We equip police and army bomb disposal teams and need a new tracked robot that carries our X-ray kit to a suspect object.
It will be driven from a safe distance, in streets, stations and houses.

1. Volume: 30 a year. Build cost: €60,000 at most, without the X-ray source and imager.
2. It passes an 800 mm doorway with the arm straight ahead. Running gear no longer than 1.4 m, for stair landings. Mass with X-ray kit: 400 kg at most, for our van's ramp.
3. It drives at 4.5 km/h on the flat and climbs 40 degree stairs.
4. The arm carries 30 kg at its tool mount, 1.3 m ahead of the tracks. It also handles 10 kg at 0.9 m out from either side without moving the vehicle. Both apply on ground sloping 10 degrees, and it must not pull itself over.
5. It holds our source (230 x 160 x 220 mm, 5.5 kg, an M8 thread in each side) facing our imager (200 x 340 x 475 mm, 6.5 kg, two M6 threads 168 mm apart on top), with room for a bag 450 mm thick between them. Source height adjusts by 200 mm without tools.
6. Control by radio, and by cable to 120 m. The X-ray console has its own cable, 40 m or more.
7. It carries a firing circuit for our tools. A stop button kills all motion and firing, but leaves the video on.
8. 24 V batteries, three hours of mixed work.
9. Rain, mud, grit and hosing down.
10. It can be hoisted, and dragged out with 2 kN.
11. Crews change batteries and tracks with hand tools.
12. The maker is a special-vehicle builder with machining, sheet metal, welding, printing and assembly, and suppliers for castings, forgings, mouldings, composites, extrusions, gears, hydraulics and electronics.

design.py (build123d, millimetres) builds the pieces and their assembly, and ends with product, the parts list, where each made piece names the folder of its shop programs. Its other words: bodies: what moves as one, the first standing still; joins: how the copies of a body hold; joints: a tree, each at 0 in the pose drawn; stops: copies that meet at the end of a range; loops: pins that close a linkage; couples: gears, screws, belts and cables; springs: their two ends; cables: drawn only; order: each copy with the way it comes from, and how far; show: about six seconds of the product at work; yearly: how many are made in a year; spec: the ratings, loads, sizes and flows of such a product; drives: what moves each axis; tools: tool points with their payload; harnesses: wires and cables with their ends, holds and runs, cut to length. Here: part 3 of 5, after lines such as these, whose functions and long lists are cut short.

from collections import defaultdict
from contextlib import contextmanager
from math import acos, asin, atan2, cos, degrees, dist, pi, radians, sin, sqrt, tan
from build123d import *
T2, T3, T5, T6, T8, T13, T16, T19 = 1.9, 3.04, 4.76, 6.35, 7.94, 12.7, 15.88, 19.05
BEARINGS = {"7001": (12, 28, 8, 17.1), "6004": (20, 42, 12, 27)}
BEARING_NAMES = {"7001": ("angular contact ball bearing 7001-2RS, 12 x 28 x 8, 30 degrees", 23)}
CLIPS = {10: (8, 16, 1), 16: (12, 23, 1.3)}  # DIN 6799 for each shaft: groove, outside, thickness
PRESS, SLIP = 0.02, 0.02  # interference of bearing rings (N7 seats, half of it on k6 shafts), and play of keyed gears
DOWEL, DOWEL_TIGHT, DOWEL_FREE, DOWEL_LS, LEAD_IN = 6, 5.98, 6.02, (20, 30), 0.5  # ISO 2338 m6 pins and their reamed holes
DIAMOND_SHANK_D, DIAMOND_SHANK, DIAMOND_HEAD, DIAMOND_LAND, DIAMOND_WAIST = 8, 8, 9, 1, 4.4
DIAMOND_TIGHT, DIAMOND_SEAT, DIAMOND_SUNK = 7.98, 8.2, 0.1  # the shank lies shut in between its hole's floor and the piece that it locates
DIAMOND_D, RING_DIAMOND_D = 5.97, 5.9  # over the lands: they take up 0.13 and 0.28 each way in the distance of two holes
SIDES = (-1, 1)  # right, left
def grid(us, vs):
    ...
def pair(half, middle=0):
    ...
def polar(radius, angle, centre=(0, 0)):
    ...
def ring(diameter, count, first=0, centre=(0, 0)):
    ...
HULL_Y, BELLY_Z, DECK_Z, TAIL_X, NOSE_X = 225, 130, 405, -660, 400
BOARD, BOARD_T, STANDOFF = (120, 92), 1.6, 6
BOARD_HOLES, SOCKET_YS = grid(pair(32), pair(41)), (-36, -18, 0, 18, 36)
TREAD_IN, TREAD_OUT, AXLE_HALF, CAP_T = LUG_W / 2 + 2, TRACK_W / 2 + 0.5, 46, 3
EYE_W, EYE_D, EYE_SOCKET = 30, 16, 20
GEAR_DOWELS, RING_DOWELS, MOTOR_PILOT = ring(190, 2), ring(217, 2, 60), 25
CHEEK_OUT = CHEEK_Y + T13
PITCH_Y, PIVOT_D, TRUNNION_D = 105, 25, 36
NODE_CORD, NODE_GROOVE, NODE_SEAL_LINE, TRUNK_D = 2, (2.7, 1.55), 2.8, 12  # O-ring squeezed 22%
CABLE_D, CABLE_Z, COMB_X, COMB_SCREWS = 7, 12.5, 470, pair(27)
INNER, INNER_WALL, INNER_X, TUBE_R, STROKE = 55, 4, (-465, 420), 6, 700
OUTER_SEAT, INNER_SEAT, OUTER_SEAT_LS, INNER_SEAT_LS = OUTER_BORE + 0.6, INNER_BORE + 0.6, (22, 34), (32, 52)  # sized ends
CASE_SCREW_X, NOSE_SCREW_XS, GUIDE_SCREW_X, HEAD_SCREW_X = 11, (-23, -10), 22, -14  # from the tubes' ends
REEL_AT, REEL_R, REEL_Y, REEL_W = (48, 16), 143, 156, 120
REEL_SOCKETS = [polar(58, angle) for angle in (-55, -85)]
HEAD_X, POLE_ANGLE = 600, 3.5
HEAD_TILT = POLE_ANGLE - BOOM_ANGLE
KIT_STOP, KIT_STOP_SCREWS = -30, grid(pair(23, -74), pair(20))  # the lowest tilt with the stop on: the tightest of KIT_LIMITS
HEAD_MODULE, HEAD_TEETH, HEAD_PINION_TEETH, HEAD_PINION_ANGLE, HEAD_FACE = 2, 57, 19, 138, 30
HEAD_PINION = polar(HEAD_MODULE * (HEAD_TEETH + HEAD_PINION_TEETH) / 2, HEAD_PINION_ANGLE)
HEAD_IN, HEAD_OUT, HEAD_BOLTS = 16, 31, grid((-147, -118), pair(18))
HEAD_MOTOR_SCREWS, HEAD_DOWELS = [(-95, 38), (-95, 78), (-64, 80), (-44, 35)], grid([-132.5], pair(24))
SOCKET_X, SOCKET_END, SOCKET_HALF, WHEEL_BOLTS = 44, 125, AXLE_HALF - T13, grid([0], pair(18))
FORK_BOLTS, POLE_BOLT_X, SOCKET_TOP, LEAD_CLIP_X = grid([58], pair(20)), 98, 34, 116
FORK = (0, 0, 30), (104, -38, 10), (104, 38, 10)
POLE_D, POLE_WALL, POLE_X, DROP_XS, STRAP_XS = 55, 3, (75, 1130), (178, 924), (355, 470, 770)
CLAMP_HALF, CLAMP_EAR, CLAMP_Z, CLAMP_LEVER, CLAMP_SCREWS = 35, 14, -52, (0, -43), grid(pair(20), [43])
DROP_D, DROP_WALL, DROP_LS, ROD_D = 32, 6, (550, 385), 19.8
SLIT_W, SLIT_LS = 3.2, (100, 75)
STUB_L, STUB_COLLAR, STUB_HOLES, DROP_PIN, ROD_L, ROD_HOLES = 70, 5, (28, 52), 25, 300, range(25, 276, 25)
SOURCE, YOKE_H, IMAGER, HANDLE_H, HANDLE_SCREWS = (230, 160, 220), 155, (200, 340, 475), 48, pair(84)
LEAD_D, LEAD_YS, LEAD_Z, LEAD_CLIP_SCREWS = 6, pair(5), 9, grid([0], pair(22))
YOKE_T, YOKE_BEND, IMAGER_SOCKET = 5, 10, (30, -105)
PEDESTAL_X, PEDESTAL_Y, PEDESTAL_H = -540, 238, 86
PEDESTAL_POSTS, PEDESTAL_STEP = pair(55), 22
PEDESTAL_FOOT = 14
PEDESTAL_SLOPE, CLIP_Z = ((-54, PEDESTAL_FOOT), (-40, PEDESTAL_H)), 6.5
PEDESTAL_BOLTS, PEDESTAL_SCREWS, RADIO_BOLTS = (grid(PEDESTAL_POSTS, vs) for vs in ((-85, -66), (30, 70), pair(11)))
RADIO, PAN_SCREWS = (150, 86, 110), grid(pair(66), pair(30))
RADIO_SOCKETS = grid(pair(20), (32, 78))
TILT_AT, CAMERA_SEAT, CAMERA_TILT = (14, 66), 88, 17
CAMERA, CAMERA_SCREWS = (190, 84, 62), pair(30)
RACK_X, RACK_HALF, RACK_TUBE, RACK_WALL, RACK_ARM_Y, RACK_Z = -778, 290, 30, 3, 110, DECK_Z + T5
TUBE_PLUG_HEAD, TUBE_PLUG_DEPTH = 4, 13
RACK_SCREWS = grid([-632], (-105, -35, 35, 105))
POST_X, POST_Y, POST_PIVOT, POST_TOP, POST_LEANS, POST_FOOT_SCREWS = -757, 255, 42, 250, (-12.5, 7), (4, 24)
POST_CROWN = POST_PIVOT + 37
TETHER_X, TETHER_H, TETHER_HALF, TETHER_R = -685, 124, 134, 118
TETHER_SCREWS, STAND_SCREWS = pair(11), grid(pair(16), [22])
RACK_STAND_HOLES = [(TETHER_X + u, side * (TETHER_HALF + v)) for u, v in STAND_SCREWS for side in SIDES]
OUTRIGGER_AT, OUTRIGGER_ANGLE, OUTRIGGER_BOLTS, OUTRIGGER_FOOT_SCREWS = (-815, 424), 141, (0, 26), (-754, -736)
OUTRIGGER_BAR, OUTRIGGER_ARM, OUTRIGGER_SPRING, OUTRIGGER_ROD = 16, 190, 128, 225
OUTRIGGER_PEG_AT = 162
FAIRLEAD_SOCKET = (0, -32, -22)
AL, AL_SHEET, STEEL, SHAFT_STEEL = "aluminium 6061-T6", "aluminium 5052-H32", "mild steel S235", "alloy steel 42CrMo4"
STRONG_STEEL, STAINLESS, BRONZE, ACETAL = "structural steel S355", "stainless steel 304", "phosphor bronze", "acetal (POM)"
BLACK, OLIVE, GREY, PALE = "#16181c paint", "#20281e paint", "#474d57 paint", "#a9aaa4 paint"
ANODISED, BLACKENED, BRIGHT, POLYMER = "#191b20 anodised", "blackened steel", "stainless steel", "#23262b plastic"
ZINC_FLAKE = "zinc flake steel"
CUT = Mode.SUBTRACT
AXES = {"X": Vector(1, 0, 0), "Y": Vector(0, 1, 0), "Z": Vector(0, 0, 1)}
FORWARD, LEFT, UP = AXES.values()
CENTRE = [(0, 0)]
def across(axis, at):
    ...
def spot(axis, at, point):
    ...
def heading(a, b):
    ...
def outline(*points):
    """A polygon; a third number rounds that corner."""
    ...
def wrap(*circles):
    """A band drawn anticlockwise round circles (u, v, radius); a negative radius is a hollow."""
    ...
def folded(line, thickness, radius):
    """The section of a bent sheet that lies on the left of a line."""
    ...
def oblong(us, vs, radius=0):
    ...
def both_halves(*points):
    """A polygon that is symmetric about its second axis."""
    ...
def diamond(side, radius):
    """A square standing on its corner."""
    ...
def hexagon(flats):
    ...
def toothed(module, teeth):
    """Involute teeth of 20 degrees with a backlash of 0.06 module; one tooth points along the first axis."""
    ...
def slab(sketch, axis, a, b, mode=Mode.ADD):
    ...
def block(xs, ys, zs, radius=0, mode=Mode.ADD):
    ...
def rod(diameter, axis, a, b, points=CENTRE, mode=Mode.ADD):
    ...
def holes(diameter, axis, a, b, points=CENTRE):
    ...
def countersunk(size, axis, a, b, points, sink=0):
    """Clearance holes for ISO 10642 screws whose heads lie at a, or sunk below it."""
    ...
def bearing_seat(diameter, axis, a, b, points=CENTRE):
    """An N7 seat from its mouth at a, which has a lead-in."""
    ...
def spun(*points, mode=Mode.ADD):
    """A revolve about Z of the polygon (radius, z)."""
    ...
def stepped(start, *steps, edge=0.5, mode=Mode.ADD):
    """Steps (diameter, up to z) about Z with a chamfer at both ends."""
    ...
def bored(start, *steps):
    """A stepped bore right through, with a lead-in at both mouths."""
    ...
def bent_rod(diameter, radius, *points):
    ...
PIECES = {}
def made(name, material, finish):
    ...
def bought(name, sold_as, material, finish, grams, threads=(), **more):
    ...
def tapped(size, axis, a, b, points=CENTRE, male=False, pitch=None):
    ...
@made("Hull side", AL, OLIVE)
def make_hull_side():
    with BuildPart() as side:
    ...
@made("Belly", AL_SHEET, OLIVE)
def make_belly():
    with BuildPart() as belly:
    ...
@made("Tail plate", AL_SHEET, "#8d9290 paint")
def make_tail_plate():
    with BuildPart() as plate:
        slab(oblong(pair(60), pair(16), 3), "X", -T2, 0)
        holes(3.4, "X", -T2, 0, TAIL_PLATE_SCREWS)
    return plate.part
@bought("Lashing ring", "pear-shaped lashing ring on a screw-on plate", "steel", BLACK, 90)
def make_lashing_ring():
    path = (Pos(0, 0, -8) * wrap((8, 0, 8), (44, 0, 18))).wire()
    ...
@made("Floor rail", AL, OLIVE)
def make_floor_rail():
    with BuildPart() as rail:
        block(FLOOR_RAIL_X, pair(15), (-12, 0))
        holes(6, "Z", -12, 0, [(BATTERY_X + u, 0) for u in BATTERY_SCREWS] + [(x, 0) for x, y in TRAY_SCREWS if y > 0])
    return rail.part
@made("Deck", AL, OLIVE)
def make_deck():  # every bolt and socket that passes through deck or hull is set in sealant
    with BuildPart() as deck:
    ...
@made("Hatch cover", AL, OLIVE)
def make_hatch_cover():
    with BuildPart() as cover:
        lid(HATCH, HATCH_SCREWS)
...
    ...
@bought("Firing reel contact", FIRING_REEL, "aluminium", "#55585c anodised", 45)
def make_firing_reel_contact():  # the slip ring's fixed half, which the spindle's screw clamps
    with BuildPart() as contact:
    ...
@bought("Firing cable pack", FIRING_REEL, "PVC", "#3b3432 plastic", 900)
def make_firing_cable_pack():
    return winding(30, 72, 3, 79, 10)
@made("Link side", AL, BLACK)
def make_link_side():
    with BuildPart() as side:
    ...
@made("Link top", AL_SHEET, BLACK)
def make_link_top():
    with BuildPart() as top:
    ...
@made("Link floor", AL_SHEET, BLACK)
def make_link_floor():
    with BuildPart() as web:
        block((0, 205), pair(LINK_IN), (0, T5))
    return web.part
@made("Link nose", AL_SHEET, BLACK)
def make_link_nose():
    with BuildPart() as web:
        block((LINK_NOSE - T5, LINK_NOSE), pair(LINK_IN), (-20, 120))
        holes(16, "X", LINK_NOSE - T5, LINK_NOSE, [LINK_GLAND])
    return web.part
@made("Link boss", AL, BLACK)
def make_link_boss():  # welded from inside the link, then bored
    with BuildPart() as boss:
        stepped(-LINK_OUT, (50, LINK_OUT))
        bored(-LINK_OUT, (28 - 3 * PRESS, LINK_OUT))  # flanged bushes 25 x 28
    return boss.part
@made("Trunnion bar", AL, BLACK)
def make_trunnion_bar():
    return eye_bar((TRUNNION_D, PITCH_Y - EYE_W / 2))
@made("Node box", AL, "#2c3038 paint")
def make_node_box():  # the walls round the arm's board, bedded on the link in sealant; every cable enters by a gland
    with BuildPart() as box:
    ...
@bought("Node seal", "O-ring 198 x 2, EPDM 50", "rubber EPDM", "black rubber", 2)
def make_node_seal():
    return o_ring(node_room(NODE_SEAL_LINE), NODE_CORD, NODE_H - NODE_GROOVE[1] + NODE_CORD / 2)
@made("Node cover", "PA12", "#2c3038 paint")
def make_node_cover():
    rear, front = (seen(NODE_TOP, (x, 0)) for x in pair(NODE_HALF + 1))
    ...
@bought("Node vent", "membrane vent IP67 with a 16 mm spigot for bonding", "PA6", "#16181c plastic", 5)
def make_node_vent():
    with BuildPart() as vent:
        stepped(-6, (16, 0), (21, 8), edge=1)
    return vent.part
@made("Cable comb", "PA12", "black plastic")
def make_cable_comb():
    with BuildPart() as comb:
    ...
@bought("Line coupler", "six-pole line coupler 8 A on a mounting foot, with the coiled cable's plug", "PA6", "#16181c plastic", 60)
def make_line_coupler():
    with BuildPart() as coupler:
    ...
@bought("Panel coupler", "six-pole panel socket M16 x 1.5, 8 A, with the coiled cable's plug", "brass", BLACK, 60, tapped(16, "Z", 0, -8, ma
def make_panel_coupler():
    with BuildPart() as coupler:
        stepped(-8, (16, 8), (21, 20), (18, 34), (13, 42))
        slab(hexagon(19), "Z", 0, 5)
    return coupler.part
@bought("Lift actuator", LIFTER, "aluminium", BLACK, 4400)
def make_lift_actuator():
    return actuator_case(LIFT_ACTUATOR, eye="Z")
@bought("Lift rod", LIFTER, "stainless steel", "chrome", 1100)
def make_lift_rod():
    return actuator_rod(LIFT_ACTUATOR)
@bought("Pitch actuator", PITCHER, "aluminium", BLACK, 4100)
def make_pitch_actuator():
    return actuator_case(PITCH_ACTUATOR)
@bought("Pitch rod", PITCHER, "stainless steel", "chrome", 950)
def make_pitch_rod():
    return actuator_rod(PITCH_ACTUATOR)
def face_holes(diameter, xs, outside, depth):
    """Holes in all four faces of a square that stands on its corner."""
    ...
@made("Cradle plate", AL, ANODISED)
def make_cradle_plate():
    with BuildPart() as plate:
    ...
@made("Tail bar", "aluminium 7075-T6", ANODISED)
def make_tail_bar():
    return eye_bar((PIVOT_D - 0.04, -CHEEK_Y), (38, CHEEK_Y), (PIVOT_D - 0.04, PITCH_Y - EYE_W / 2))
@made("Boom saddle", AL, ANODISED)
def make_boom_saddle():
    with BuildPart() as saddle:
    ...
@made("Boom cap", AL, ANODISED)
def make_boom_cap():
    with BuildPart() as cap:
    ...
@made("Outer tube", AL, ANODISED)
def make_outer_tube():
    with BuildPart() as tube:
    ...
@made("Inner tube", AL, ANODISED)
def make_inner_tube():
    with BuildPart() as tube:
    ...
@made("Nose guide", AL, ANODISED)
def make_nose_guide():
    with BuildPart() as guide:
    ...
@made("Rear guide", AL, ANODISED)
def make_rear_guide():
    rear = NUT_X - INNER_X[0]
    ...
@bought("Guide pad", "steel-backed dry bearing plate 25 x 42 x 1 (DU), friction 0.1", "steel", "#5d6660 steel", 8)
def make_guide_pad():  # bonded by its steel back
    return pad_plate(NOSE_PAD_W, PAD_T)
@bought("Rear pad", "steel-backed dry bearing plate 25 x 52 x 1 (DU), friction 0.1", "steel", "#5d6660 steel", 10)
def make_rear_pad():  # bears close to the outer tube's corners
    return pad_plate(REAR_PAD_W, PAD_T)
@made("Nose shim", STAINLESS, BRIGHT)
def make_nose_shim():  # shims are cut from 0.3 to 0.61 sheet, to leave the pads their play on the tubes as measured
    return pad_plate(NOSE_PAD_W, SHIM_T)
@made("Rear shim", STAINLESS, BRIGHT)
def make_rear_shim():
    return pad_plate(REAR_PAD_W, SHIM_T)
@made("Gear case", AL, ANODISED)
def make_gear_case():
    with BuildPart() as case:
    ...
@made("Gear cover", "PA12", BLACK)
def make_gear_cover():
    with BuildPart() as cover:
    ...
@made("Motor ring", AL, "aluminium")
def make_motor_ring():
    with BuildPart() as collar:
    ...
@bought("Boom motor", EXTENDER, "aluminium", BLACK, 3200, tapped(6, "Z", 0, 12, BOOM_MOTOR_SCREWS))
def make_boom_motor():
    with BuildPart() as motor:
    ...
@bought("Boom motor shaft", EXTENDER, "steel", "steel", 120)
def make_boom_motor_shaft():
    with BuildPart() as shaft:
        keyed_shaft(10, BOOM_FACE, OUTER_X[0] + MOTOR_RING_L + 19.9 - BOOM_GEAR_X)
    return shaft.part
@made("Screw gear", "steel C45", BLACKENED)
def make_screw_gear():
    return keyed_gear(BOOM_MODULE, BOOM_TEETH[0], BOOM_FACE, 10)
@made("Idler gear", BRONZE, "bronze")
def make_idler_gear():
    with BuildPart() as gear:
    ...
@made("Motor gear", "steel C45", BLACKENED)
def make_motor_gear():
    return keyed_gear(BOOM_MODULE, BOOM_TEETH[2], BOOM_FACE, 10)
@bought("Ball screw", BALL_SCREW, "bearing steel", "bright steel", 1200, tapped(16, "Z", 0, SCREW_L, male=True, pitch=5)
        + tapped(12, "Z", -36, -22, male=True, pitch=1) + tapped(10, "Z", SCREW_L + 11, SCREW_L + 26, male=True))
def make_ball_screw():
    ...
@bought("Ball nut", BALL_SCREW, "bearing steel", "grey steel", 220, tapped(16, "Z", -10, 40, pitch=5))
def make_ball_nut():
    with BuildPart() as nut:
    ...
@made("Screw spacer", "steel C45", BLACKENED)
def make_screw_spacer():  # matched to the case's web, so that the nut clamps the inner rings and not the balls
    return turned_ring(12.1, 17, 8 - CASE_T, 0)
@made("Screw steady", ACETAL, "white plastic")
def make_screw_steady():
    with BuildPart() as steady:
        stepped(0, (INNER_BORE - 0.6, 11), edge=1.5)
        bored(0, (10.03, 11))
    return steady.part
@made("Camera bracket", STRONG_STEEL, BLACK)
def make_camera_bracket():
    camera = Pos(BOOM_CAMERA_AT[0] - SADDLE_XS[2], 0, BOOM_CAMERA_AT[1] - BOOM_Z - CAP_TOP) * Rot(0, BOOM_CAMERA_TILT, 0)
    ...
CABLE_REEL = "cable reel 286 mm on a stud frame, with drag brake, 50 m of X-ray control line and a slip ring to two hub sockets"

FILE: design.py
@bought("Reel frame", CABLE_REEL, "steel", BLACK, 900, tapped(12, "Z", 0, -12, male=True))
def make_reel_frame():
    inside = REEL_Y - CHEEK_OUT
    outside = inside + REEL_W
    with BuildPart() as frame:
        stepped(-12, (12, 0), (26, inside - 22), (44, inside - 0.2), (30, outside - 5.8), (146, outside + 2))
        bent_rod(16, 24, *[(*p, inside - 10) for p in ((0, 0), (-105, 70), (-20, 200), (75, 150))])
        for angle in (-78, 2):
            bent_rod(16, 24, (*polar(12, angle), inside - 10), (*polar(212, angle), inside - 10), (*polar(212, angle), inside + 30))
            rod(24, "Z", inside + 24, outside, [polar(212, angle)])
            holes(18, "Z", outside - 30, outside, [polar(212, angle)])
        slab(outline((25, -8, 4), (92, 22, 6), (62, 84, 6), (8, 38, 4)), "Z", outside + 2, outside + 14)
        slab(outline((-58, -22, 3), (-52, -52, 20), (-18, -68, 3), (-12, -50, 3), (-42, -18, 3)), "Z", outside + 2, outside + 12)
        block(pair(20), (-14, 10), (outside + 2, outside + 16), 3)
        rod(18, "Z", outside + 2, outside + 18, REEL_SOCKETS)
        holes(14, "Z", outside - 3, outside + 2, [polar(48, 135)])
    return frame.part


@bought("Reel drum", CABLE_REEL, "PP", "#f08a1c plastic", 800)
def make_reel_drum():
    flange = [(74, 0), (88, 0), (91, 3), (REEL_R - 5, 3), (REEL_R - 4, 0), (REEL_R, 0), (REEL_R, 7), (72, 7)]
    with BuildPart() as drum:
        spun((15.1, 0), *flange, *[(r, REEL_W - z) for r, z in flange[::-1]], (74, REEL_W - 6), (15.1, REEL_W - 6))
        holes(40, "Z", REEL_W - 8, REEL_W, [polar(113, -80)])
    return drum.part


@bought("Reel knob", CABLE_REEL, "PP", "black plastic", 20)
def make_reel_knob():
    with BuildPart() as knob:
        stepped(0, (12, 6), (22, 40), edge=2)
    return knob.part


@bought("Reel cable pack", CABLE_REEL, "PVC", "#8b8d93 plastic", 1500)
def make_reel_cable_pack():
    return winding(72, 88, 7, REEL_W - 7, 16)


# ---------------------------------------------------------------- Head

@made("Head block", AL, ANODISED)
def make_head_block():
    rear = INNER_X[1] - HEAD_X
    with BuildPart() as head:
        slab(diamond(INNER_SEAT - 0.1, 3), "X", rear - 50, rear)
        slab(oblong(pair(39), pair(39), 8), "X", rear, rear + 20)
        slab(oblong(pair(HEAD_IN), pair(32)), "X", rear + 20, -106)
        holes(8, "Y", *pair(HEAD_IN), HEAD_BOLTS)
        holes(DOWEL_TIGHT, "Y", *pair(HEAD_IN), HEAD_DOWELS)
        face_holes(8, [rear + HEAD_SCREW_X], INNER_SEAT, 16)
    return head.part


def head_cheek(side, *lobe):
    rear = INNER_X[1] - HEAD_X + 20
    slab(wrap((rear, -32, 0), (0, 0, 32), *lobe, (rear, 32, 0)), "Y", side * HEAD_IN, side * HEAD_OUT)
    holes(36, "Y", *pair(HEAD_OUT))
    bearing_seat(42, "Y", side * HEAD_IN, side * (HEAD_IN + 12))  # bearing 6004
    holes(DOWEL_FREE, "Y", *pair(HEAD_OUT), HEAD_DOWELS)
    holes(9, "Y", *pair(HEAD_OUT), HEAD_BOLTS)


@made("Head cheek", AL, ANODISED)
def make_head_cheek():
    with BuildPart() as cheek:
        head_cheek(1)
        holes(10, "Y", *pair(HEAD_OUT), KIT_STOP_SCREWS)
    return cheek.part


@made("Motor cheek", AL, ANODISED)
def make_motor_cheek():
    with BuildPart() as cheek:
        head_cheek(-1, (-29, 41, -9), (-62, 70, 20), (-96, 82, 8), (-113, 41, -9))
        holes(MOTOR_PILOT, "Y", *pair(HEAD_OUT), [HEAD_PINION])
        holes(6, "Y", *pair(HEAD_OUT), HEAD_MOTOR_SCREWS)
    return cheek.part


TILTER = "planetary and worm gear motor 24 V 100 W, 500:1, 6 rpm, 70 N m, spring brake, loop-powered 4-20 mA position transmitter"


@bought("Head gearbox", TILTER, "aluminium", "#5d636b paint", 1100)
def make_head_gearbox():
    with BuildPart() as box:
        slab(oblong((-104, -36), (28, 114), 9), "Y", -HEAD_OUT - 48, -HEAD_OUT)
        rod(28, "Y", -HEAD_OUT - 56, -HEAD_OUT - 48, [HEAD_PINION])
        rod(MOTOR_PILOT - SLIP, "Y", -HEAD_OUT, -HEAD_IN - 1, [HEAD_PINION])
        block((-100, -50), (-HEAD_OUT - 56, -HEAD_OUT - 48), (92, 108))
        for x in (-84, -74):
            block(pair(1.5, x), (-HEAD_OUT - 52, -HEAD_OUT - 48), (32, 92))  # ribs
        holes(20.1, "Y", -HEAD_OUT - 30, -HEAD_IN, [HEAD_PINION])
        holes(6.6, "Y", -HEAD_OUT - 48, -HEAD_OUT, HEAD_MOTOR_SCREWS)
    return box.part


@bought("Head motor", TILTER, "steel", "#8b8574 paint", 1000)
def make_head_motor():
    with BuildPart() as motor:
        spun((0, 0), (36, 0), (36, 72, 4), (10, 72), (10, 78, 2), (0, 78))
    return motor.part


@bought("Head motor shaft", TILTER, "steel", "steel", 150)
def make_head_motor_shaft():
    with BuildPart() as shaft:
        keyed_shaft(16, HEAD_FACE, HEAD_FACE / 2 + HEAD_OUT + 29.9)
    return shaft.part


@made("Head pinion", SHAFT_STEEL, BLACKENED)
def make_head_pinion():
    return keyed_gear(HEAD_MODULE, HEAD_PINION_TEETH, HEAD_FACE, 16)


@made("Head wheel", SHAFT_STEEL, BLACKENED)
def make_head_wheel():
    with BuildPart() as wheel:
        slab(toothed(HEAD_MODULE, HEAD_TEETH), "Z", *pair(HEAD_FACE / 2))
        rod(26, "Z", *pair(HEAD_IN))
        bored(-HEAD_IN, (20.02, HEAD_IN))
        block((SOCKET_X, 70), pair(60), pair(HEAD_IN), mode=CUT)
        holes(8, "X", SOCKET_X, SOCKET_X - 24, [(v, u) for u, v in WHEEL_BOLTS])
    return wheel.part


@made("Head fork", AL, ANODISED)
def make_head_fork():
    with BuildPart() as fork:
        slab(wrap(*FORK), "Y", *pair(T13 / 2))
        holes(20.02, "Y", -T13, T13)
        holes(17, "Y", -T13, T13, [(34, 0)])
        holes(9, "Y", -T13, T13, FORK_BOLTS)
        holes(10.5, "Y", -T13, T13, [(POLE_BOLT_X, 0)])
    return fork.part


@made("Kit stop", AL, ANODISED)
def make_kit_stop():  # the left fork's lower edge lands on it; it comes off for deeper tilts and for work without the X-ray kit
    edge = HEAD_TILT + KIT_STOP + heading(*FORK[:2]) + degrees(asin((FORK[0][2] - FORK[1][2]) / dist(FORK[0][:2], FORK[1][:2])))
    land = lambda along, below: polar(below, edge - 90, polar(along, edge))  # from the pivot, along that edge and square to it
    face = FORK[0][2] + SLIP
    with BuildPart() as stop:
        slab(outline((-109, 32, 4), (-109, -34, 8), (-64, -74, 12), (*land(95, 52), 4), land(95, face), land(60, face), land(57, face + 3),
                     (*land(-22, face + 3), 12), (-36, 32, 4)), "Y", HEAD_OUT, HEAD_OUT + T13)
        holes(11, "Y", HEAD_OUT, HEAD_OUT + T13, KIT_STOP_SCREWS)
    return stop.part


@made("Pole socket", AL, ANODISED)
def make_pole_socket():
    with BuildPart() as socket:
        slab(oblong(pair(SOCKET_HALF), pair(SOCKET_TOP), 3), "X", SOCKET_X, SOCKET_END)
        holes(POLE_D + 0.2, "X", POLE_X[0], SOCKET_END)
        holes(9, "X", SOCKET_X, POLE_X[0], WHEEL_BOLTS)
        holes(14, "X", POLE_X[0] - 9, POLE_X[0], WHEEL_BOLTS)
        holes(10.5, "Y", *pair(SOCKET_HALF), [(POLE_BOLT_X, 0)])
        holes(5, "Z", SOCKET_TOP, SOCKET_TOP - 11, [(LEAD_CLIP_X + u, v) for u, v in LEAD_CLIP_SCREWS])
        for side in SIDES:
            holes(8, "Y", side * SOCKET_HALF, side * (SOCKET_HALF - 17), FORK_BOLTS)
    return socket.part


# ---------------------------------------------------------------- X-ray carrier

@made("Pole", AL, ANODISED)
def make_pole():
    with BuildPart() as pole:
        rod(POLE_D, "X", *POLE_X)
        holes(POLE_D - 2 * POLE_WALL, "X", *POLE_X)
        holes(10.5, "Y", *pair(POLE_D), [(POLE_BOLT_X, 0)])
    return pole.part


@made("Lead clip", "PA12", "black plastic")
def make_lead_clip():
    with BuildPart() as clip:
        slab(both_halves((29, 0), (29, 4), (13, 4, 2), (12, 15, 4)), "X", *pair(8))
        for y in LEAD_YS:
            slab(wrap((y, -5, LEAD_D / 2), (y, LEAD_Z, LEAD_D / 2)), "X", *pair(8), CUT)
        holes(5.5, "Z", 0, 4, LEAD_CLIP_SCREWS)
    return clip.part


@made("Pole plug", AL, ANODISED)
def make_pole_plug():
    with BuildPart() as plug:
        stepped(-18, (POLE_D - 2 * POLE_WALL - 0.1, 0), (POLE_D, 6), edge=1.5)
    return plug.part


@made("Clamp saddle", AL, ANODISED)
def make_clamp_saddle():
    with BuildPart() as saddle:
        slab(both_halves((32, CLAMP_Z + STUB_COLLAR, 8), (34, -18, 4.2), (53, -18), (53, -1.5)), "X", *pair(CLAMP_HALF))
        holes(POLE_D, "X", *pair(CLAMP_HALF))
        holes(8, "Z", -18, 0, [CLAMP_LEVER])
        holes(6, "Z", -18, 0, CLAMP_SCREWS)
        holes(11, "Z", CLAMP_Z, 0)
        holes(17, "Z", CLAMP_Z + 13, 0)
    return saddle.part


@made("Clamp cap", AL, ANODISED)
def make_clamp_cap():
    with BuildPart() as cap:
        slab(both_halves((53, 1.5), (53, CLAMP_EAR), (31, CLAMP_EAR, 4.2), (22, 36, 18)), "X", *pair(CLAMP_HALF))
        holes(POLE_D, "X", *pair(CLAMP_HALF))
        holes(9, "Z", 0, CLAMP_EAR, [CLAMP_LEVER])
        holes(6.6, "Z", 0, CLAMP_EAR, CLAMP_SCREWS)
    return cap.part


@bought("Clamp lever", "adjustable clamping lever M8 x 32, lever 95 mm, zinc", "zinc", BLACK, 150, tapped(8, "Z", 0, -32, male=True))
def make_clamp_lever():
    with BuildPart() as lever:
        stepped(-32, (8, 0), (16, 14), (22, 42), edge=1)
        slab(outline((0, 28), (95, 52, 3), (95, 61, 3), (0, 41)), "Y", *pair(7))
    return lever.part


@made("Drop stub", SHAFT_STEEL, BLACKENED)
def make_drop_stub():
    with BuildPart() as stub:
        stepped(-STUB_COLLAR, (40, 0), (ROD_D, STUB_L))
        holes(10, "Z", -STUB_COLLAR, 22 - STUB_COLLAR)
        holes(6.6, "X", *pair(ROD_D), grid([0], STUB_HOLES))
    return stub.part


@made("Drop rod", "aluminium 7075-T6", "aluminium")
def make_drop_rod():
    with BuildPart() as bar:
        rod(ROD_D, "Z", 0, ROD_L)
        holes(8, "Z", 0, 17)
        holes(6.6, "X", *pair(ROD_D), grid([0], ROD_HOLES))
    return bar.part


def drop_tube(length):
    """Both ends are slit, so that the wing nuts close them on stub and rod."""
    with BuildPart() as tube:
        rod(DROP_D, "Z", -length, 0)
        holes(DROP_D - 2 * DROP_WALL, "Z", -length, 0)
        holes(6.6, "X", *pair(DROP_D), [(0, -z) for z in (*STUB_HOLES, length - DROP_PIN)])
        for ends in ((0, -SLIT_LS[0]), (-length, SLIT_LS[1] - length)):
            slab(wrap(*[(0, z, SLIT_W / 2) for z in ends]), "Y", *pair(DROP_D), CUT)
    return tube.part


@made("Source tube", AL, ANODISED)
def make_source_tube():
    return drop_tube(DROP_LS[0])


@made("Imager tube", AL, ANODISED)
def make_imager_tube():
    return drop_tube(DROP_LS[1])


@made("Source yoke", STEEL, BLACK)
def make_source_yoke():
    half = SOURCE[1] / 2 + YOKE_T
    with BuildPart() as yoke:
        slab(folded([(half, -YOKE_H - 16), (half, 0), (-half, 0), (-half, -YOKE_H - 16)], YOKE_T, YOKE_BEND), "X", *pair(16))
        holes(9, "Z", -YOKE_T, 0)
        holes(9, "Y", *pair(half), [(0, -YOKE_H)])
    return yoke.part


@made("Imager handle", STRONG_STEEL, BLACK)
def make_imager_handle():
    with BuildPart() as handle:
        slab(folded([(-97, 0), (-62, 0), (-62, HANDLE_H - T5), (62, HANDLE_H - T5), (62, 0), (97, 0)], T5, 6), "Y", *pair(20))
        holes(11, "Z", 0, HANDLE_H)
        holes(6.6, "Z", 0, T5, grid(HANDLE_SCREWS, [0]))
    return handle.part


@bought("X ray source", "portable X-ray generator 120 kV with its own battery, key switch and warning lamp", "aluminium", "#1d2020 paint", 5500,
        [t for side in SIDES for t in tapped(8, "Y", side * SOURCE[1] / 2, side * (SOURCE[1] / 2 - 14))])
def make_x_ray_source():
    (rear, front), half, (low, top) = pair(SOURCE[0] / 2, -18), SOURCE[1] / 2, pair(SOURCE[2] / 2, -12)
    with BuildPart() as source:
        block((rear, front), pair(half), (low, top), 4)
        for side in SIDES:
            block(pair(1, -42), (side * (half - 1), side * half), (low, top - 48), mode=CUT)
            block((rear, front), (side * (half - 1), side * half), pair(1, top - 48), mode=CUT)
            slab(oblong((-88, -60), (top - 92, top - 34), 4), "Y", side * (half - 2), side * (half + 6))
            slab(oblong((-82, -66), (top - 86, top - 52), 3), "Y", side * half, side * (half + 11))
            rod(7, "Y", side * half, side * (half + 2), grid((-32, front - 10), (low + 12, top - 60)))
            holes(8, "Y", side * half, side * (half - 14))
        block((rear, rear + 1), pair(half), pair(1, top - 48), mode=CUT)
        slab(oblong((-18, 76), (low + 22, low + 86), 2), "Y", -half - 1, -half)
        rod(20, "X", rear - 8, rear, grid((-35, 10, 52), [top - 22]))
        rod(36, "Z", top, top + 14, [(-70, 0)])
        rod(7, "Z", top, top + 2, grid((rear + 12, front - 12), pair(half - 12)))
        rod(6, "X", rear - 1.5, rear, grid((-60, 0, 60), [top - 58]))
        rod(70, "X", front, front + 3, [(0, -20)])
    return source.part


@bought("Yoke knob", "knurled thumb screw M8 x 16, 36 mm head", "stainless steel", "#8a8c8e steel", 90, tapped(8, "Z", 0, -16, male=True))
def make_yoke_knob():
    with BuildPart() as knob:
        stepped(-16, (8, 0), (20, 5), (36, 20), edge=1)
    return knob.part


IMAGER_UNIT = "X-ray imager, 340 x 475 x 200, fed by its cable"


@bought("Imager", IMAGER_UNIT, "aluminium", "#111317 paint", 6200, tapped(6, "Z", 0, -14, grid(HANDLE_SCREWS, [0])))
def make_imager():
    x, y, height = IMAGER[0] / 2, IMAGER[1] / 2, IMAGER[2]
    with BuildPart() as imager:
        block(pair(x), pair(y), (-height, 0), 4)
        rod(20, "Z", -height - 10, -height, grid(pair(x - 22), pair(y - 22)))
        block((-10, 70), (-140, -70), (0, 2), 4)
        rod(20, "Z", 2, 12, [IMAGER_SOCKET])
        holes(6, "Z", 0, -14, grid(HANDLE_SCREWS, [0]))
        for side in SIDES:
            rod(6, "Y", side * y, side * (y + 1.5), [(-60, -40), (-65, -225), (-65, -405), (65, -335), (65, -40)])
    return imager.part


@bought("Imager screen", IMAGER_UNIT, "phenolic laminate", "#38261f plastic", 300)
def make_imager_screen():
    with BuildPart() as screen:
        block((-IMAGER[0] / 2 - 2, -IMAGER[0] / 2), pair(IMAGER[1] / 2 - 10), (12 - IMAGER[2], -205))
    return screen.part


@bought("Cable strap", "webbing strap 25 mm with cam buckle and D ring", "webbing", "#d9531e fabric", 25)
def make_cable_strap():
    with BuildPart() as strap:
        rod(POLE_D + 5, "X", *pair(12.5))
        block(pair(14), pair(11), (POLE_D / 2, POLE_D / 2 + 9), 2)
        block(pair(12.5), (-12, -10), (-POLE_D / 2 - 14, -POLE_D / 2 + 2))
        with Locations(Pos(0, -10, POLE_D / 2 + 14) * Rot(-25, 0, 0)):
            Torus(17, 2.2)
        holes(POLE_D, "X", *pair(20))
    return strap.part


# ---------------------------------------------------------------- Cameras, rack, aerials and tether

@made("Pedestal post", AL, ANODISED)
def make_pedestal_post():  # screwed down from above, so that pedestal and radio come off with the hull shut
    face = RADIO[1] / 2 - T6
    with BuildPart() as post:
        slab(outline((-94, 0), (-21, 0), (-21, PEDESTAL_STEP, 3), (face, PEDESTAL_STEP), (face, PEDESTAL_H), PEDESTAL_SLOPE[1],
                     (*PEDESTAL_SLOPE[0], 4), (-94, PEDESTAL_FOOT)), "X", *pair(T19 / 2))
        holes(9, "Z", 0, PEDESTAL_FOOT, [(0, v) for u, v in PEDESTAL_BOLTS if u > 0])
        holes(6.6, "Z", PEDESTAL_STEP, PEDESTAL_H, [(0, v) for u, v in RADIO_BOLTS if u > 0])
        holes(6, "Y", face, face - 18, [(0, v) for u, v in PEDESTAL_SCREWS if u > 0])
    return post.part


@bought("Cable clip", "bonded nylon clip for a 7 mm cable", "PA6", "#16181c plastic", 2)
def make_cable_clip():  # keeps the radio's cable off the tether drum
    with BuildPart() as clip:
        block(pair(9), pair(9), (0, 2), 2)
        rod(CABLE_D + 4, "X", *pair(5), [(0, CLIP_Z)])
        holes(CABLE_D, "X", *pair(5), [(0, CLIP_Z)])
        block(pair(5), pair(2), (CLIP_Z, 2 * CLIP_Z), mode=CUT)
    return clip.part


@made("Pedestal plate", AL, ANODISED)
def make_pedestal_plate():
    with BuildPart() as plate:
        slab(oblong(pair(RADIO[0] / 2 - 4), (12, PEDESTAL_H - 1), 3), "Y", -T6, 0)
        countersunk(6, "Y", 0, -T6, PEDESTAL_SCREWS)
    return plate.part


RADIO_THREADS = tapped(6, "Z", RADIO[2], RADIO[2] - 14, PAN_SCREWS) + tapped(6, "Z", 0, 18, RADIO_BOLTS)


@bought("Radio", "sealed radio and video link unit, 12 V, CAN, fibre port, camera mount port and a balanced video port that is set as input or output", "aluminium", BLACK, 1500, RADIO_THREADS)
def make_radio():
    x, y, height = RADIO[0] / 2, RADIO[1] / 2, RADIO[2]
    with BuildPart() as radio:
        block(pair(x), pair(y - 3), (0, height), 3)
        for side in SIDES:
            slab(oblong(pair(x - 3), (2, height - 2), 4), "Y", side * (y - 3), side * y)
            rod(7, "Y", side * y, side * (y + 1.5), grid(pair(42), (10, height - 10)) + grid(pair(x - 10), [height / 2]))
        holes(6, "Z", 0, 18, RADIO_BOLTS)
        rod(22, "X", -x - 10, -x, RADIO_SOCKETS)
        holes(6, "Z", height, height - 14, PAN_SCREWS)
    return radio.part


PAN_TILT = "sealed pan and tilt unit 12 V, worm gear motors 3 N m, 30 degrees a second, limit switches"


@bought("Pan base", PAN_TILT, "aluminium", BLACK, 350)
def make_pan_base():
    with BuildPart() as base:
        block(pair(74), pair(38), (0, 5), 6)
        block((40, 65), pair(12), (5, 15), 3)
        stepped(1, (70, 17.9), (30, 45))
        holes(6.6, "Z", 0, 5, PAN_SCREWS)
    return base.part


@bought("Pan body", PAN_TILT, "aluminium", PALE, 1200)
def make_pan_body():
    with BuildPart() as body:
        block((-54, 56), pair(38), (18, 102), 9)
        chamfer(body.faces().sort_by(Axis.Z)[-1].edges(), 7)
        block((-56, 58), pair(39.5), (76, 80), 10)
        rod(6, "Z", 102, 103.5, grid((-40, 42), pair(24)))
        rod(4, "X", -59.5, -58, grid(pair(12), (44, 68)))
        slab(oblong(pair(16), (40, 72), 3), "X", -58, -54)
        holes(30.1, "Z", 18, 45.1)
        holes(20.1, "Y", *pair(40), [TILT_AT])
    return body.part


@bought("Tilt yoke", PAN_TILT, "aluminium", PALE, 350)
def make_tilt_yoke():
    with BuildPart() as yoke:
        rod(20, "Y", *pair(41))
        for side in SIDES:
            slab(wrap((0, 0, 29), (24, CAMERA_SEAT, 0), (-38, CAMERA_SEAT, 0)), "Y", side * 39.7, side * 44)
            rod(54, "Y", side * 44, side * 54)
            rod(8, "Y", side * 44, side * 52, ring(52, 8))
        block(pair(40), pair(44), (CAMERA_SEAT - 4, CAMERA_SEAT))
        holes(6.6, "Z", CAMERA_SEAT - 4, CAMERA_SEAT, grid(CAMERA_SCREWS, [0]))
    return yoke.part


CAMERA_THREADS = (tapped(6, "Z", -CAMERA[2] / 2, 10 - CAMERA[2] / 2, grid(CAMERA_SCREWS, [0]))
                  + tapped(6, "Y", -CAMERA[1] / 2, 10 - CAMERA[1] / 2, grid(CAMERA_SCREWS, [0])))


@bought("Camera", "sealed colour zoom camera 12 V with sun hood", "aluminium", BLACK, 900, CAMERA_THREADS)
def make_camera():
    x, y, z = (size / 2 for size in CAMERA)
    with BuildPart() as camera:
        slab(oblong(pair(y), pair(z), 5), "X", -42, x - 28)
        slab(oblong(pair(y - 4), pair(z - 3), 5), "X", 18 - x, x)
        slab(oblong(pair(y - 7), pair(z - 6), 3), "X", x - 24, x, CUT)
        rod(42, "X", x - 24, x - 16)
        slab(outline((-x, 4 - z), (-42, 4 - z), (-42, z - 4), (10 - x, z - 4)), "Y", 1 - y, 4 - y)
        rod(24, "X", 6 - x, 18 - x, [(8, 4)])
        rod(34, "Y", y, y + 6, [(5, 2)])
        holes(6.5, "Y", -y, 1.5 - y, grid(pair(8), [-25]))
        rod(5, "Y", 0.3 - y, 1.5 - y, grid(pair(8), [-25]))  # sunk case screws
        holes(6, "Z", -z, 10 - z, grid(CAMERA_SCREWS, [0]))
        holes(6, "Y", -y, 10 - y, grid(CAMERA_SCREWS, [0]))
        holes(40, "Y", -y, 3 - y)
        rod(24, "Y", -y, 3 - y)
    return camera.part


@made("Rack plate", STEEL, BLACK)
def make_rack_plate():
    edge = [(-612, 150, 8), (-690, 215, 20), (-715, RACK_HALF, 8), (RACK_X - RACK_TUBE / 2, RACK_HALF, 4)]
    with BuildPart() as plate:
        slab(outline(*edge, *[(x, -y, r) for x, y, r in edge[::-1]]), "Z", 0, T5)
        holes(9, "Z", 0, T5, RACK_SCREWS)
        holes(6.6, "Z", 0, T5, RACK_STAND_HOLES)
        holes(6.6, "Z", 0, T5, grid([POST_X + u for u in POST_FOOT_SCREWS], pair(POST_Y + (RACK_TUBE + T19) / 2)))
        holes(6.6, "Z", 0, T5, grid(OUTRIGGER_FOOT_SCREWS, [(OUTRIGGER_BAR + T19) / 2]))
    return plate.part


def square_tube(a, b):
    block(pair(RACK_TUBE / 2), pair(RACK_TUBE / 2), (a, b), 4)
    block(pair(RACK_TUBE / 2 - RACK_WALL), pair(RACK_TUBE / 2 - RACK_WALL), (a, b), 4 - RACK_WALL, CUT)


@made("Rack tube", STEEL, BLACK)
def make_rack_tube():
    with BuildPart() as tube:
        square_tube(*pair(RACK_HALF - TUBE_PLUG_HEAD))
    return tube.part


@bought("Tube plug", "ribbed end plug for square tube 30 x 30, wall 2.5 to 4", "polyethylene", POLYMER, 5)
def make_tube_plug():  # covers the rack tube's sawn end
    half, bore = RACK_TUBE / 2, RACK_TUBE / 2 - RACK_WALL
    with BuildPart() as plug:
        block(pair(half), pair(half), (0, TUBE_PLUG_HEAD), 4)
        fillet(plug.faces().sort_by(Axis.Z)[-1].edges(), 1.6)
        block(pair(bore - 1.2), pair(bore - 1.2), (-TUBE_PLUG_DEPTH, 0), 0.5)
        for z in range(-3, -TUBE_PLUG_DEPTH, -3):
            block(pair(bore), pair(bore), (z, z + 0.9), 4 - RACK_WALL)
        block(pair(bore - 2.8), pair(bore - 2.8), (-TUBE_PLUG_DEPTH, 0), 0.5, CUT)
    return plug.part


@made("Rack arm", STEEL, BLACK)
def make_rack_arm():
    with BuildPart() as tube:
        square_tube(RACK_TUBE / 2, TAIL_X - RACK_X)
    return tube.part


@made("Post bracket", AL, GREY)
def make_post_bracket():
    with BuildPart() as bracket:
        slab(wrap((-34, 0, 0), (34, 0, 0), (0, POST_PIVOT + 4, 34)), "Y", *pair(T19 / 2))
        block(pair(34), pair(T19), (POST_CROWN, POST_CROWN + 2), mode=CUT)
        holes(8, "Y", -T19, T19, [(0, POST_PIVOT)])
        holes(6, "Z", 0, 16, grid(POST_FOOT_SCREWS, [0]))
        holes(6, "Z", POST_CROWN, POST_CROWN - 16)
    return bracket.part


@made("Aerial post", STEEL, BLACK)
def make_aerial_post():
    with BuildPart() as post:
        square_tube(-30, POST_TOP)
        holes(9, "Y", *pair(RACK_TUBE))
        holes(14, "Y", -RACK_TUBE, 0)  # the head passes this wall and clamps the other
    return post.part


@made("Aerial plate", STEEL, BLACK)
def make_aerial_plate():
    with BuildPart() as plate:
        stepped(-16, (RACK_TUBE - 2 * RACK_WALL - 0.5, 0), (60, T5))
        holes(10, "Z", T5 - 16, T5)
    return plate.part


MAST = "video aerial 1.2 GHz on a glass fibre mast, M10 stud"


@bought("Mast", MAST, "glass fibre", "#1f5238 paint", 450, tapped(10, "Z", 0, -10, male=True))
def make_mast():
    with BuildPart() as mast:
        stepped(-10, (10, 0), (24, 30), (27, 105), (32, 115), (20, 335), (60, 341), (102, 356), edge=1)
    return mast.part


@bought("Radome", MAST, "ASA", "#a9aaa4 plastic", 200)
def make_radome():
    with BuildPart() as dome:
        spun((0, 356), (48, 356), (48, 452, 5), (0, 452))
    return dome.part


@bought("Whip aerial", "whip aerial 458 MHz, M10 stud", "glass fibre", BLACK, 160, tapped(10, "Z", 0, -10, male=True))
def make_whip_aerial():
    with BuildPart() as whip:
        spun((0, -10), (5, -10), (5, 0), (12, 0), (12, 26), (8, 30), (5.5, 322), (7, 324), (7, 338, 3), (0, 338))
    return whip.part


@made("Tether stand", STEEL, BLACK)
def make_tether_stand():
    with BuildPart() as stand:
        slab(folded([(0, 25), (0, 0), (34, 0)], T3, 4), "X", *pair(38))
        slab(wrap((-38, 25, 0), (38, 25, 0), (0, TETHER_H, 24)), "Y", 0, T3)
        holes(6.6, "Z", 0, T3, STAND_SCREWS)
        holes(6.6, "Y", 0, T3, grid(TETHER_SCREWS, [TETHER_H]))
    return stand.part


TETHER = "fibre tether reel, 150 m, with rotary joint, drag brake and canvas cover"


@bought("Tether hub", TETHER, "aluminium", BLACK, 1600, [t for side in SIDES for t in tapped(6, "Z", side * TETHER_HALF, side * (TETHER_HALF - 14), grid(TETHER_SCREWS, [0]))])
def make_tether_hub():
    with BuildPart() as hub:
        stepped(-TETHER_HALF, (90, -122), (200, -90.2), (40, 128.2), (48, TETHER_HALF), edge=1)
        bent_rod(16, 24, (0, -90, -106), (0, -TETHER_R - 19, -106), (0, -TETHER_R - 19, 84))  # carrying handle
        for side in SIDES:
            holes(6, "Z", side * TETHER_HALF, side * (TETHER_HALF - 14), grid(TETHER_SCREWS, [0]))
    return hub.part


@bought("Tether drum", TETHER, "aluminium", BLACK, 1300)
def make_tether_drum():
    with BuildPart() as drum:
        stepped(-90, (2 * TETHER_R, -86), (120, 124), (2 * TETHER_R, 128))
        holes(40.1, "Z", -90, 128)
    return drum.part


@bought("Fibre pack", TETHER, "PVC", "#f0421e plastic", 1800)
def make_fibre_pack():
    return winding(60, TETHER_R - 3, 106, 124, 3)


@bought("Tether cover", TETHER, "PVC", "#4a4a38 fabric", 200)
def make_tether_cover():
    with BuildPart() as cover:
        spun((60, -86), (TETHER_R - 1, -86), (TETHER_R - 6, -40, 90), (TETHER_R - 2, 10, 90), (TETHER_R - 6, 60, 90), (TETHER_R - 1, 106), (60, 106))
    return cover.part


@made("Outrigger foot", AL, "#8a7c4e anodised")
def make_outrigger_foot():
    bolts = [polar(r, OUTRIGGER_ANGLE, OUTRIGGER_AT) for r in OUTRIGGER_BOLTS]
    with BuildPart() as foot:
        slab(outline((-822, RACK_Z), (-726, RACK_Z), (-726, RACK_Z + 11), (-765, RACK_Z + 30, 5), (-842, RACK_Z + 46, 6), (-852, RACK_Z + 28, 6)), "Y", *pair(T19 / 2))
        holes(6, "Y", -T19, T19, bolts)
        holes(6, "Z", RACK_Z, RACK_Z + 30, grid(OUTRIGGER_FOOT_SCREWS, [0]))
    return foot.part


@made("Outrigger arm", AL, ANODISED)
def make_outrigger_arm():
    with BuildPart() as arm:
        block(pair(OUTRIGGER_BAR / 2 + 2), pair(OUTRIGGER_BAR / 2), (-10, OUTRIGGER_ARM))
        holes(6.6, "Y", *pair(OUTRIGGER_BAR), grid([0], OUTRIGGER_BOLTS))
        holes(8, "Z", OUTRIGGER_ARM, OUTRIGGER_ARM - 18)
        holes(6.6, "X", *pair(OUTRIGGER_BAR), [(0, OUTRIGGER_PEG_AT)])
    return arm.part


@made("Outrigger peg", AL, ANODISED)
def make_outrigger_peg():
    with BuildPart() as peg:
        block(pair(OUTRIGGER_BAR / 2), pair(OUTRIGGER_BAR / 2 + 2), (0, 36))
        holes(6, "Z", 0, 15)
    return peg.part

@bought("Outrigger spring", "close-wound spring mount 18 x 128 with two M8 studs", "stainless steel", BRIGHT, 130,
        tapped(8, "Z", 0, -12, male=True) + tapped(8, "Z", OUTRIGGER_SPRING, OUTRIGGER_SPRING + 12, male=True))
def make_outrigger_spring():
    with BuildPart() as mount:
        stepped(-12, (8, 0), (18, 10), (12, OUTRIGGER_SPRING - 10), (18, OUTRIGGER_SPRING), (8, OUTRIGGER_SPRING + 12))
        add(winding(5, 9, 10, OUTRIGGER_SPRING - 10, 20))
    return mount.part


@made("Outrigger rod", AL, ANODISED)
def make_outrigger_rod():
    with BuildPart() as bar:
        rod(OUTRIGGER_BAR + 2, "Z", 0, OUTRIGGER_ROD)
        holes(8, "Z", 0, 18)
    return bar.part


@made("Fairlead", "PA12", "#16181c plastic")
def make_fairlead():
    socket = Plane(FAIRLEAD_SOCKET, x_dir=(1, 0, 0), z_dir=(0, -sin(radians(OUTRIGGER_ANGLE)), cos(radians(OUTRIGGER_ANGLE))))
    with BuildPart() as funnel:
        spun((10, -14), (26, -14, 3), (41, 20, 2), (32, 20, 2), (10, -4, 6))
        block(pair(9), (-40, -20), (-24, -4))
        with Locations(socket):
            with Locations((0, 0, 8)):
                Cylinder(12.5, 28)
            with Locations((0, 0, 15)):
                Cylinder(OUTRIGGER_BAR / 2 + 1.1, 30, mode=CUT)
    return funnel.part


# ---------------------------------------------------------------- Standard parts

SCREW_STANDARDS = {"Cap": "ISO4762", "Button": "ISO7380", "Countersunk": "ISO10642"}
CAP_HEADS = {3: (5.5, 2.5), 4: (7, 3), 5: (8.5, 4), 6: (10, 5), 8: (13, 6), 10: (16, 8)}  # across, key
BUTTON_HEADS = {3: (5.7, 2), 4: (7.6, 2.5), 5: (9.5, 3), 6: (10.5, 4), 8: (14, 5), 10: (17.5, 6)}


def make_screw(kind, size, length):
    head, key = (CAP_HEADS if kind == "Cap" else BUTTON_HEADS)[size]
    r, top = size / 2, {"Cap": size, "Button": 0.55 * size, "Countersunk": 0}[kind]
    crown = {"Cap": [(r, 0), (head / 2, 0), (head / 2, 0.9 * top), (head / 2 - 0.1 * size, top)],
             "Button": [(r, 0), (head / 2, 0), (head / 2, 0.2 * top), (0.4 * head, 0.62 * top), (0.65 * key, top)],
             "Countersunk": [(r, -0.62 * size), (1.12 * size, 0)]}[kind]
    with BuildPart() as screw:
        spun((0, -length), (0.8 * r, -length), (r, 0.2 * r - length), *crown, (0, top))
        slab(hexagon(key), "Z", top - 0.4 * size, top, CUT)
    return screw.part


def make_bearing_ring(number, which):
    bore, outside, width, split = BEARINGS[number]
    with BuildPart() as race:
        rod(outside if which == "outer" else split, "Z", 0, width)
        holes(split + 0.1 if which == "outer" else bore, "Z", 0, width)
    return race.part

def standard(name, sold_as):
    def listed(function):
        PIECES[name] = {"bought": sold_as}
        return function
    return listed


def shoulder_screw(diameter, length, size, thread, head, height):
    with BuildPart() as screw:
        stepped(-thread, (size, 0), (diameter - 0.02, length), (head, length + height))
        slab(hexagon(diameter / 2), "Z", length + height / 2, length + height, CUT)
    return screw.part


@bought("Eye screw", "shoulder screw 16 x 50, M12, ISO 7379, 12.9, zinc flake ISO 10683", "steel", ZINC_FLAKE, 95, tapped(12, "Z", 0, -18, male=True))
def make_eye_screw():
    return shoulder_screw(EYE_D, EYE_W + EYE_SOCKET, 12, 18, 24, 11)


@bought("Guide screw", "shoulder screw 10 x 10, M8, ISO 7379, 12.9, zinc flake ISO 10683", "steel", ZINC_FLAKE, 20, tapped(8, "Z", 0, -13, male=True))
def make_guide_screw():
    return shoulder_screw(10, 10, 8, 13, 16, 7)


@bought("Idler screw", "shoulder screw 10 x 30, M8, ISO 7379, 12.9", "steel", BLACKENED, 32, tapped(8, "Z", 0, -13, male=True))
def make_idler_screw():
    return shoulder_screw(10, 30, 8, 13, 16, 7)


def hexagon_nut(size, flats, height, collar=0):
    with BuildPart() as nut:
        slab(hexagon(flats), "Z", 0, height)
        rod(flats - 1, "Z", 0, height + collar)
        holes(size, "Z", 0, height + collar)
    return nut.part


@standard("Lock nut", "ISO7040 M10")
def make_lock_nut():
    return hexagon_nut(10, 16, 8.4, 3)


@standard("Eye nut", "ISO7040 M12")
def make_eye_nut():
    return hexagon_nut(12, 18, 10.8, 3.6)


@standard("Stand nut", "ISO7040 M6")
def make_stand_nut():
    return hexagon_nut(6, 10, 5.2, 1.8)


@standard("Post nut", "ISO4032 M6")
def make_post_nut():
    return hexagon_nut(6, 10, 5.2)


@bought("Bearing nut", "ball screw lock nut M12 x 1, 19 across flats, with brass pad and locking screw", "steel", BLACKENED, 14, tapped(12, "Z", 0, 8, pitch=1))
def make_bearing_nut():
    with BuildPart() as nut:
        slab(hexagon(19), "Z", 1, 8)
        rod(17, "Z", 0, 1)
        rod(4, "Y", 0, 10.5, [(0, 4.5)])
        holes(12, "Z", 0, 8)
    return nut.part


def dowel(length):
    with BuildPart() as pin:
        stepped(0, (DOWEL, length), edge=0.6)
    return pin.part


@standard("Dowel", "ISO2338 6x20")
def make_dowel():
    return dowel(DOWEL_LS[0])


@standard("Long dowel", "ISO2338 6x30")
def make_long_dowel():
    return dowel(DOWEL_LS[1])


def diamond_pin(diameter):
    """A round shank, and a smaller head that is relieved along X and bears on two lands."""
    shank, top, land = DIAMOND_SHANK_D / 2, DIAMOND_SHANK + DIAMOND_HEAD, polar(diameter / 2, degrees(acos(DIAMOND_LAND / diameter)))
    apex = land[1] * DIAMOND_WAIST / (DIAMOND_WAIST - DIAMOND_LAND)
    with BuildPart() as pin:
        spun((0, DIAMOND_SHANK), (diameter / 2, DIAMOND_SHANK), (diameter / 2, top - 1), (diameter / 2 - 1, top), (0, top))
        slab(both_halves((0, -apex), (DIAMOND_WAIST / 2, 0), (0, apex)), "Z", DIAMOND_SHANK, top, Mode.INTERSECT)
        spun((0, 0), (shank - LEAD_IN, 0), (shank, LEAD_IN), (shank, DIAMOND_SHANK), (0, DIAMOND_SHANK))
    return pin.part


DIAMOND_PIN = f"diamond locating pin, hardened, shank {DIAMOND_SHANK_D} m6 x {DIAMOND_SHANK}, lands {DIAMOND_LAND} wide"


@bought("Diamond pin", f"{DIAMOND_PIN}, head {DIAMOND_D} x {DIAMOND_HEAD}", "steel", "ground steel", 4)
def make_diamond_pin():
    return diamond_pin(DIAMOND_D)


@bought("Ring diamond pin", f"{DIAMOND_PIN}, head {RING_DIAMOND_D} x {DIAMOND_HEAD}", "steel", BLACKENED, 4)
def make_ring_diamond_pin():  # for the slew bearing, whose holes stray further; black, to tell it from the others
    return diamond_pin(RING_DIAMOND_D)


def wings():
    spun((0, 0), (6, 0), (4.8, 7.8), (0, 7.8))
    slab(both_halves((5, 2.8), (12, 7.5), (15, 14, 2), (10, 16, 2), (4, 7.8)), "Y", *pair(1.2))


@standard("Wing nut", "DIN315 M6")
def make_wing_nut():
    with BuildPart() as nut:
        wings()
        holes(6, "Z", 0, 16)
    return nut.part


@bought("Wing screw", "wing screw DIN 316 M6 x 10", "stainless steel", BRIGHT, 10, tapped(6, "Z", 0, -10, male=True))
def make_wing_screw():
    with BuildPart() as screw:
        wings()
        rod(6, "Z", -10, 0)
    return screw.part


def e_clip(groove, outside, thickness):
    with BuildPart() as clip:
        rod(outside, "Z", 0, thickness)
        holes(groove, "Z", 0, thickness)
        block((0, outside), pair(0.43 * groove), (0, thickness), mode=CUT)
    return clip.part


@standard("Gear clip", "DIN6799 8")
def make_gear_clip():
    return e_clip(*CLIPS[10])


@standard("Pinion clip", "DIN6799 12")
def make_pinion_clip():
    return e_clip(*CLIPS[16])


@standard("Insert", "INSERT M4x8")
def make_insert():
    with BuildPart() as insert:
        rod(5, "Z", -8, 0)
        holes(4, "Z", -8, 0)
    return insert.part


@bought("Drive key", "parallel key DIN6885 A 8 x 7 x 32, steel C45", "steel C45", "bright steel", 13.31)
def make_drive_key():
    with BuildPart() as key:
        with BuildSketch():
            SlotOverall(32, 8)
        extrude(amount=7)
        chamfer(key.edges().filter_by(Plane.XY), 0.3)
    return key.part


@bought("Shaft seal", "rotary shaft seal 40 x 62 x 7, type AS, nbr", "rubber NBR", "black rubber", 22)
def make_shaft_seal():
    with BuildPart() as seal:
        spun((19.95, 1), (23, 1), (23, 5), (29, 5), (29, 0), (31, 0), (31, 7), (19.95, 7))
    return seal.part


@bought("Pivot bush", "flanged plain bush 25 x 28 x 21.5, flange 35, plastic", "filled pa6 with solid lubricant", "dark grey plastic", 4.65)
def make_pivot_bush():
    with BuildPart() as bush:
        stepped(-20, (28, 0), (35, 1.5), edge=0.3)
        holes(PIVOT_D + 0.04, "Z", -20, 1.5)
    return bush.part


@bought("Standoff", "hexagon standoff M3 x 6, male and female", "brass", "brass", 1.5, tapped(3, "Z", 0, -4, male=True) + tapped(3, "Z", STANDOFF, 1))
def make_standoff():
    with BuildPart() as post:
        slab(hexagon(5.5), "Z", 0, STANDOFF)
        rod(3, "Z", -4, 0)
        holes(3, "Z", 1, STANDOFF)
    return post.part


def cable_gland(thread, flats, height, cable):
    with BuildPart() as gland:
        spun((0, -8), (thread / 2, -8), (thread / 2, 0), (flats / 2 - 0.5, 0), (flats / 2 - 0.5, height, 3), (0, height))
        slab(hexagon(flats), "Z", 0, 5)
        holes(cable, "Z", -8, height)
    return gland.part


@bought("Cable gland", "black brass gland M16 x 1.5 for a tapped wall, closed on a 7 mm cable", "brass", BLACK, 22, tapped(16, "Z", 0, -8, male=True))
def make_cable_gland():
    return cable_gland(16, 19, 22, CABLE_D)


@bought("Node gland", "black brass gland M12 x 1.5, IP68, closed on a 7 mm cable", "brass", BLACK, 13, tapped(12, "Z", 0, -8, male=True, pitch=1.5))
def make_node_gland():
    return cable_gland(12, 14, 20, CABLE_D)


@bought("Trunk gland", "black brass gland M20 x 1.5, IP68, closed on a 12 mm cable", "brass", BLACK, 30, tapped(20, "Z", 0, -8, male=True, pitch=1.5))
def make_trunk_gland():
    return cable_gland(20, 22, 22, TRUNK_D)


@bought("Port cap", "blanking plug M12 x 1.5, IP68, with a tall knurled head", "brass", BLACK, 25, tapped(12, "Z", 0, -8, male=True, pitch=1.5))
def make_port_cap():
    with BuildPart() as cap:
        stepped(-8, (12, 0), (16, 6), (20, 18))
    return cap.part


# ---------------------------------------------------------------- Fitting: each copy's place, body and step

PLACES, BODIES = defaultdict(list), defaultdict(list, hull=[])
ORDER, JOINS, JOINTS, LOOPS, COUPLES, DRIVES, SPRINGS, STOPS = ([] for _ in range(8))
BENCHES = [ORDER]
WORLD = Location()


def point(frame, *at):
    return (frame * Pos(*at)).position


def way_of(frame, way):
    return point(frame, way) - frame.position


def on(frame, axis, at, where=(0, 0), sign=1):
    """The place of a round piece: its Z along that axis of the frame, or against it."""
    plane = across(axis, at)
    return frame * Plane(spot(axis, at, where), x_dir=plane.x_dir, z_dir=AXES[axis] * sign).location


def outward(side):
    """Turns a piece's Y toward that side."""
    return Rot(0, 0, 0 if side > 0 else 180)


def copy_of(name, place, body):
    PLACES[name].append(place)
    BODIES[body].append(f"{name}-{len(PLACES[name])}")
    return BODIES[body][-1]


def step(names, way, travel=150, **more):
    straight = {} if {"path", "in_place"} & set(more) else {"from": way, "travel": travel}
    BENCHES[-1].append({"put": names, **straight, **more})
    return names


def put(name, place, body, way=None, join=None, **more):
    """Fits one copy, which comes in along its own Z unless a way is given. join: (kind, other copies...)."""
    copy, = step([copy_of(name, place, body)], way or way_of(place, UP), **more)
    if join:
        JOINS.extend([copy, other, join[0]] for other in join[1:])
    return copy


def unit(way, *parts, **more):
    """Fits the parts (name, place, body) of one bought unit."""
    return step([copy_of(*part) for part in parts], way, **more)


@contextmanager
def aside(name, way, **more):
    """What is built on the bench and then fitted as one."""
    BENCHES.append([])
    yield
    steps = BENCHES.pop()
    BENCHES[-1].append({"group": name, "steps": steps})
    step(["@" + name], way, **more)


def screws(kind, size, length, body, frame, axis, at, points=CENTRE, sign=1, reach=None, strong=False):
    """Those without a nut are set with medium threadlocker. reach: the side from which they are brought under an overhang; strong: class 10.9."""
    name, way = f"{kind} screw M{size}x{length}", way_of(frame, AXES[axis] * sign)
    PIECES[name] = {"bought": f"{SCREW_STANDARDS[kind]} M{size}x{length}" + " 10.9" * strong, "finish": "zinc steel" if strong else BRIGHT}
    more = {"path": [way * 70, reach * 300]} if reach else {"travel": 150 if way.Z > 0.99 else length + 5}
    return step([copy_of(name, on(frame, axis, at, p, sign), body) for p in points], way, **more)


def dowels(seat, body, frame, axis, at, points, sign=1, name="Dowel"):
    """Pins that are pressed into that copy until their ends lie at that place."""
    pins = step([copy_of(name, on(frame, axis, at, p, sign), body) for p in points], way_of(frame, AXES[axis] * sign), 40)
    JOINS.extend([pin, seat, "press"] for pin in pins)


def locating_pins(seat, body, frame, face, depth, points, sign=1, name="Diamond pin"):
    """A dowel, so deep in that face, that fixes the place, and a shorter diamond pin that fixes the angle: its lands stand square to the line between the two."""
    dowels(seat, body, frame, "Z", face - sign * depth, points[:1], sign)
    dowels(seat, body, frame * Pos(*points[1]) * Rot(0, 0, heading(*points)), "Z", face - sign * (DIAMOND_SHANK + DIAMOND_SUNK), CENTRE, sign, name)


def list_ball_bearings():
    for number, (which, share) in grid(BEARINGS, (("outer", 0.65), ("inner", 0.35))):
        PIECES[f"Bearing {number} {which}"] = race = {"bought": f"BEARING {number}"}
        if number in BEARING_NAMES:
            name, grams = BEARING_NAMES[number]
            race.update(bought=name, material="bearing steel", finish="steel", grams=round(share * grams))


def bearing(number, place, housing, outer_body, inner_body):
    outer, inner = unit(way_of(place, UP), (f"Bearing {number} outer", place, outer_body), (f"Bearing {number} inner", place, inner_body))
    JOINS.append([outer, housing, "press"])
    return inner


def capped(cap, size, length, body, place):
    put(cap, place, body)
    screws("Button", size, length, body, place, "Z", CAP_T)


def clipped(name, face, body):
    """An E-clip, pushed on sideways over a gear's face."""
    put(name, face * Rot(0, 0, 90), body, way_of(face, -LEFT), travel=40)


def joint(name, kind, parent, body, frame, axis, limits=None, **more):
    JOINTS.append({"name": name, "type": kind, "on": parent, "moves": body, "at": frame.position, "axis": way_of(frame, axis), **more})
    if limits:
        JOINTS[-1]["range"] = limits


def drive(name, by, rated, peak, speed):
    DRIVES.append({"joint": name, "by": by, "rated": rated, "peak": peak, "speed": speed, "brake": True})


def meshing(teeth, turned, toward, other_teeth):
    """The angle of a gear that stands toward that side of another, with its teeth in the other's gaps."""
    return toward + 180 + (0.5 + (toward - turned) * teeth / 360) * 360 / other_teeth


def side_name(side):
    return "left" if side > 0 else "right"


def fit_board(name, frame, body):
    step([copy_of("Standoff", frame * Pos(*p), body) for p in BOARD_HOLES], way_of(frame, UP))
    put(name, frame * Pos(0, 0, STANDOFF), body)
    screws("Cap", 3, 6, body, frame, "Z", STANDOFF + BOARD_T, BOARD_HOLES)
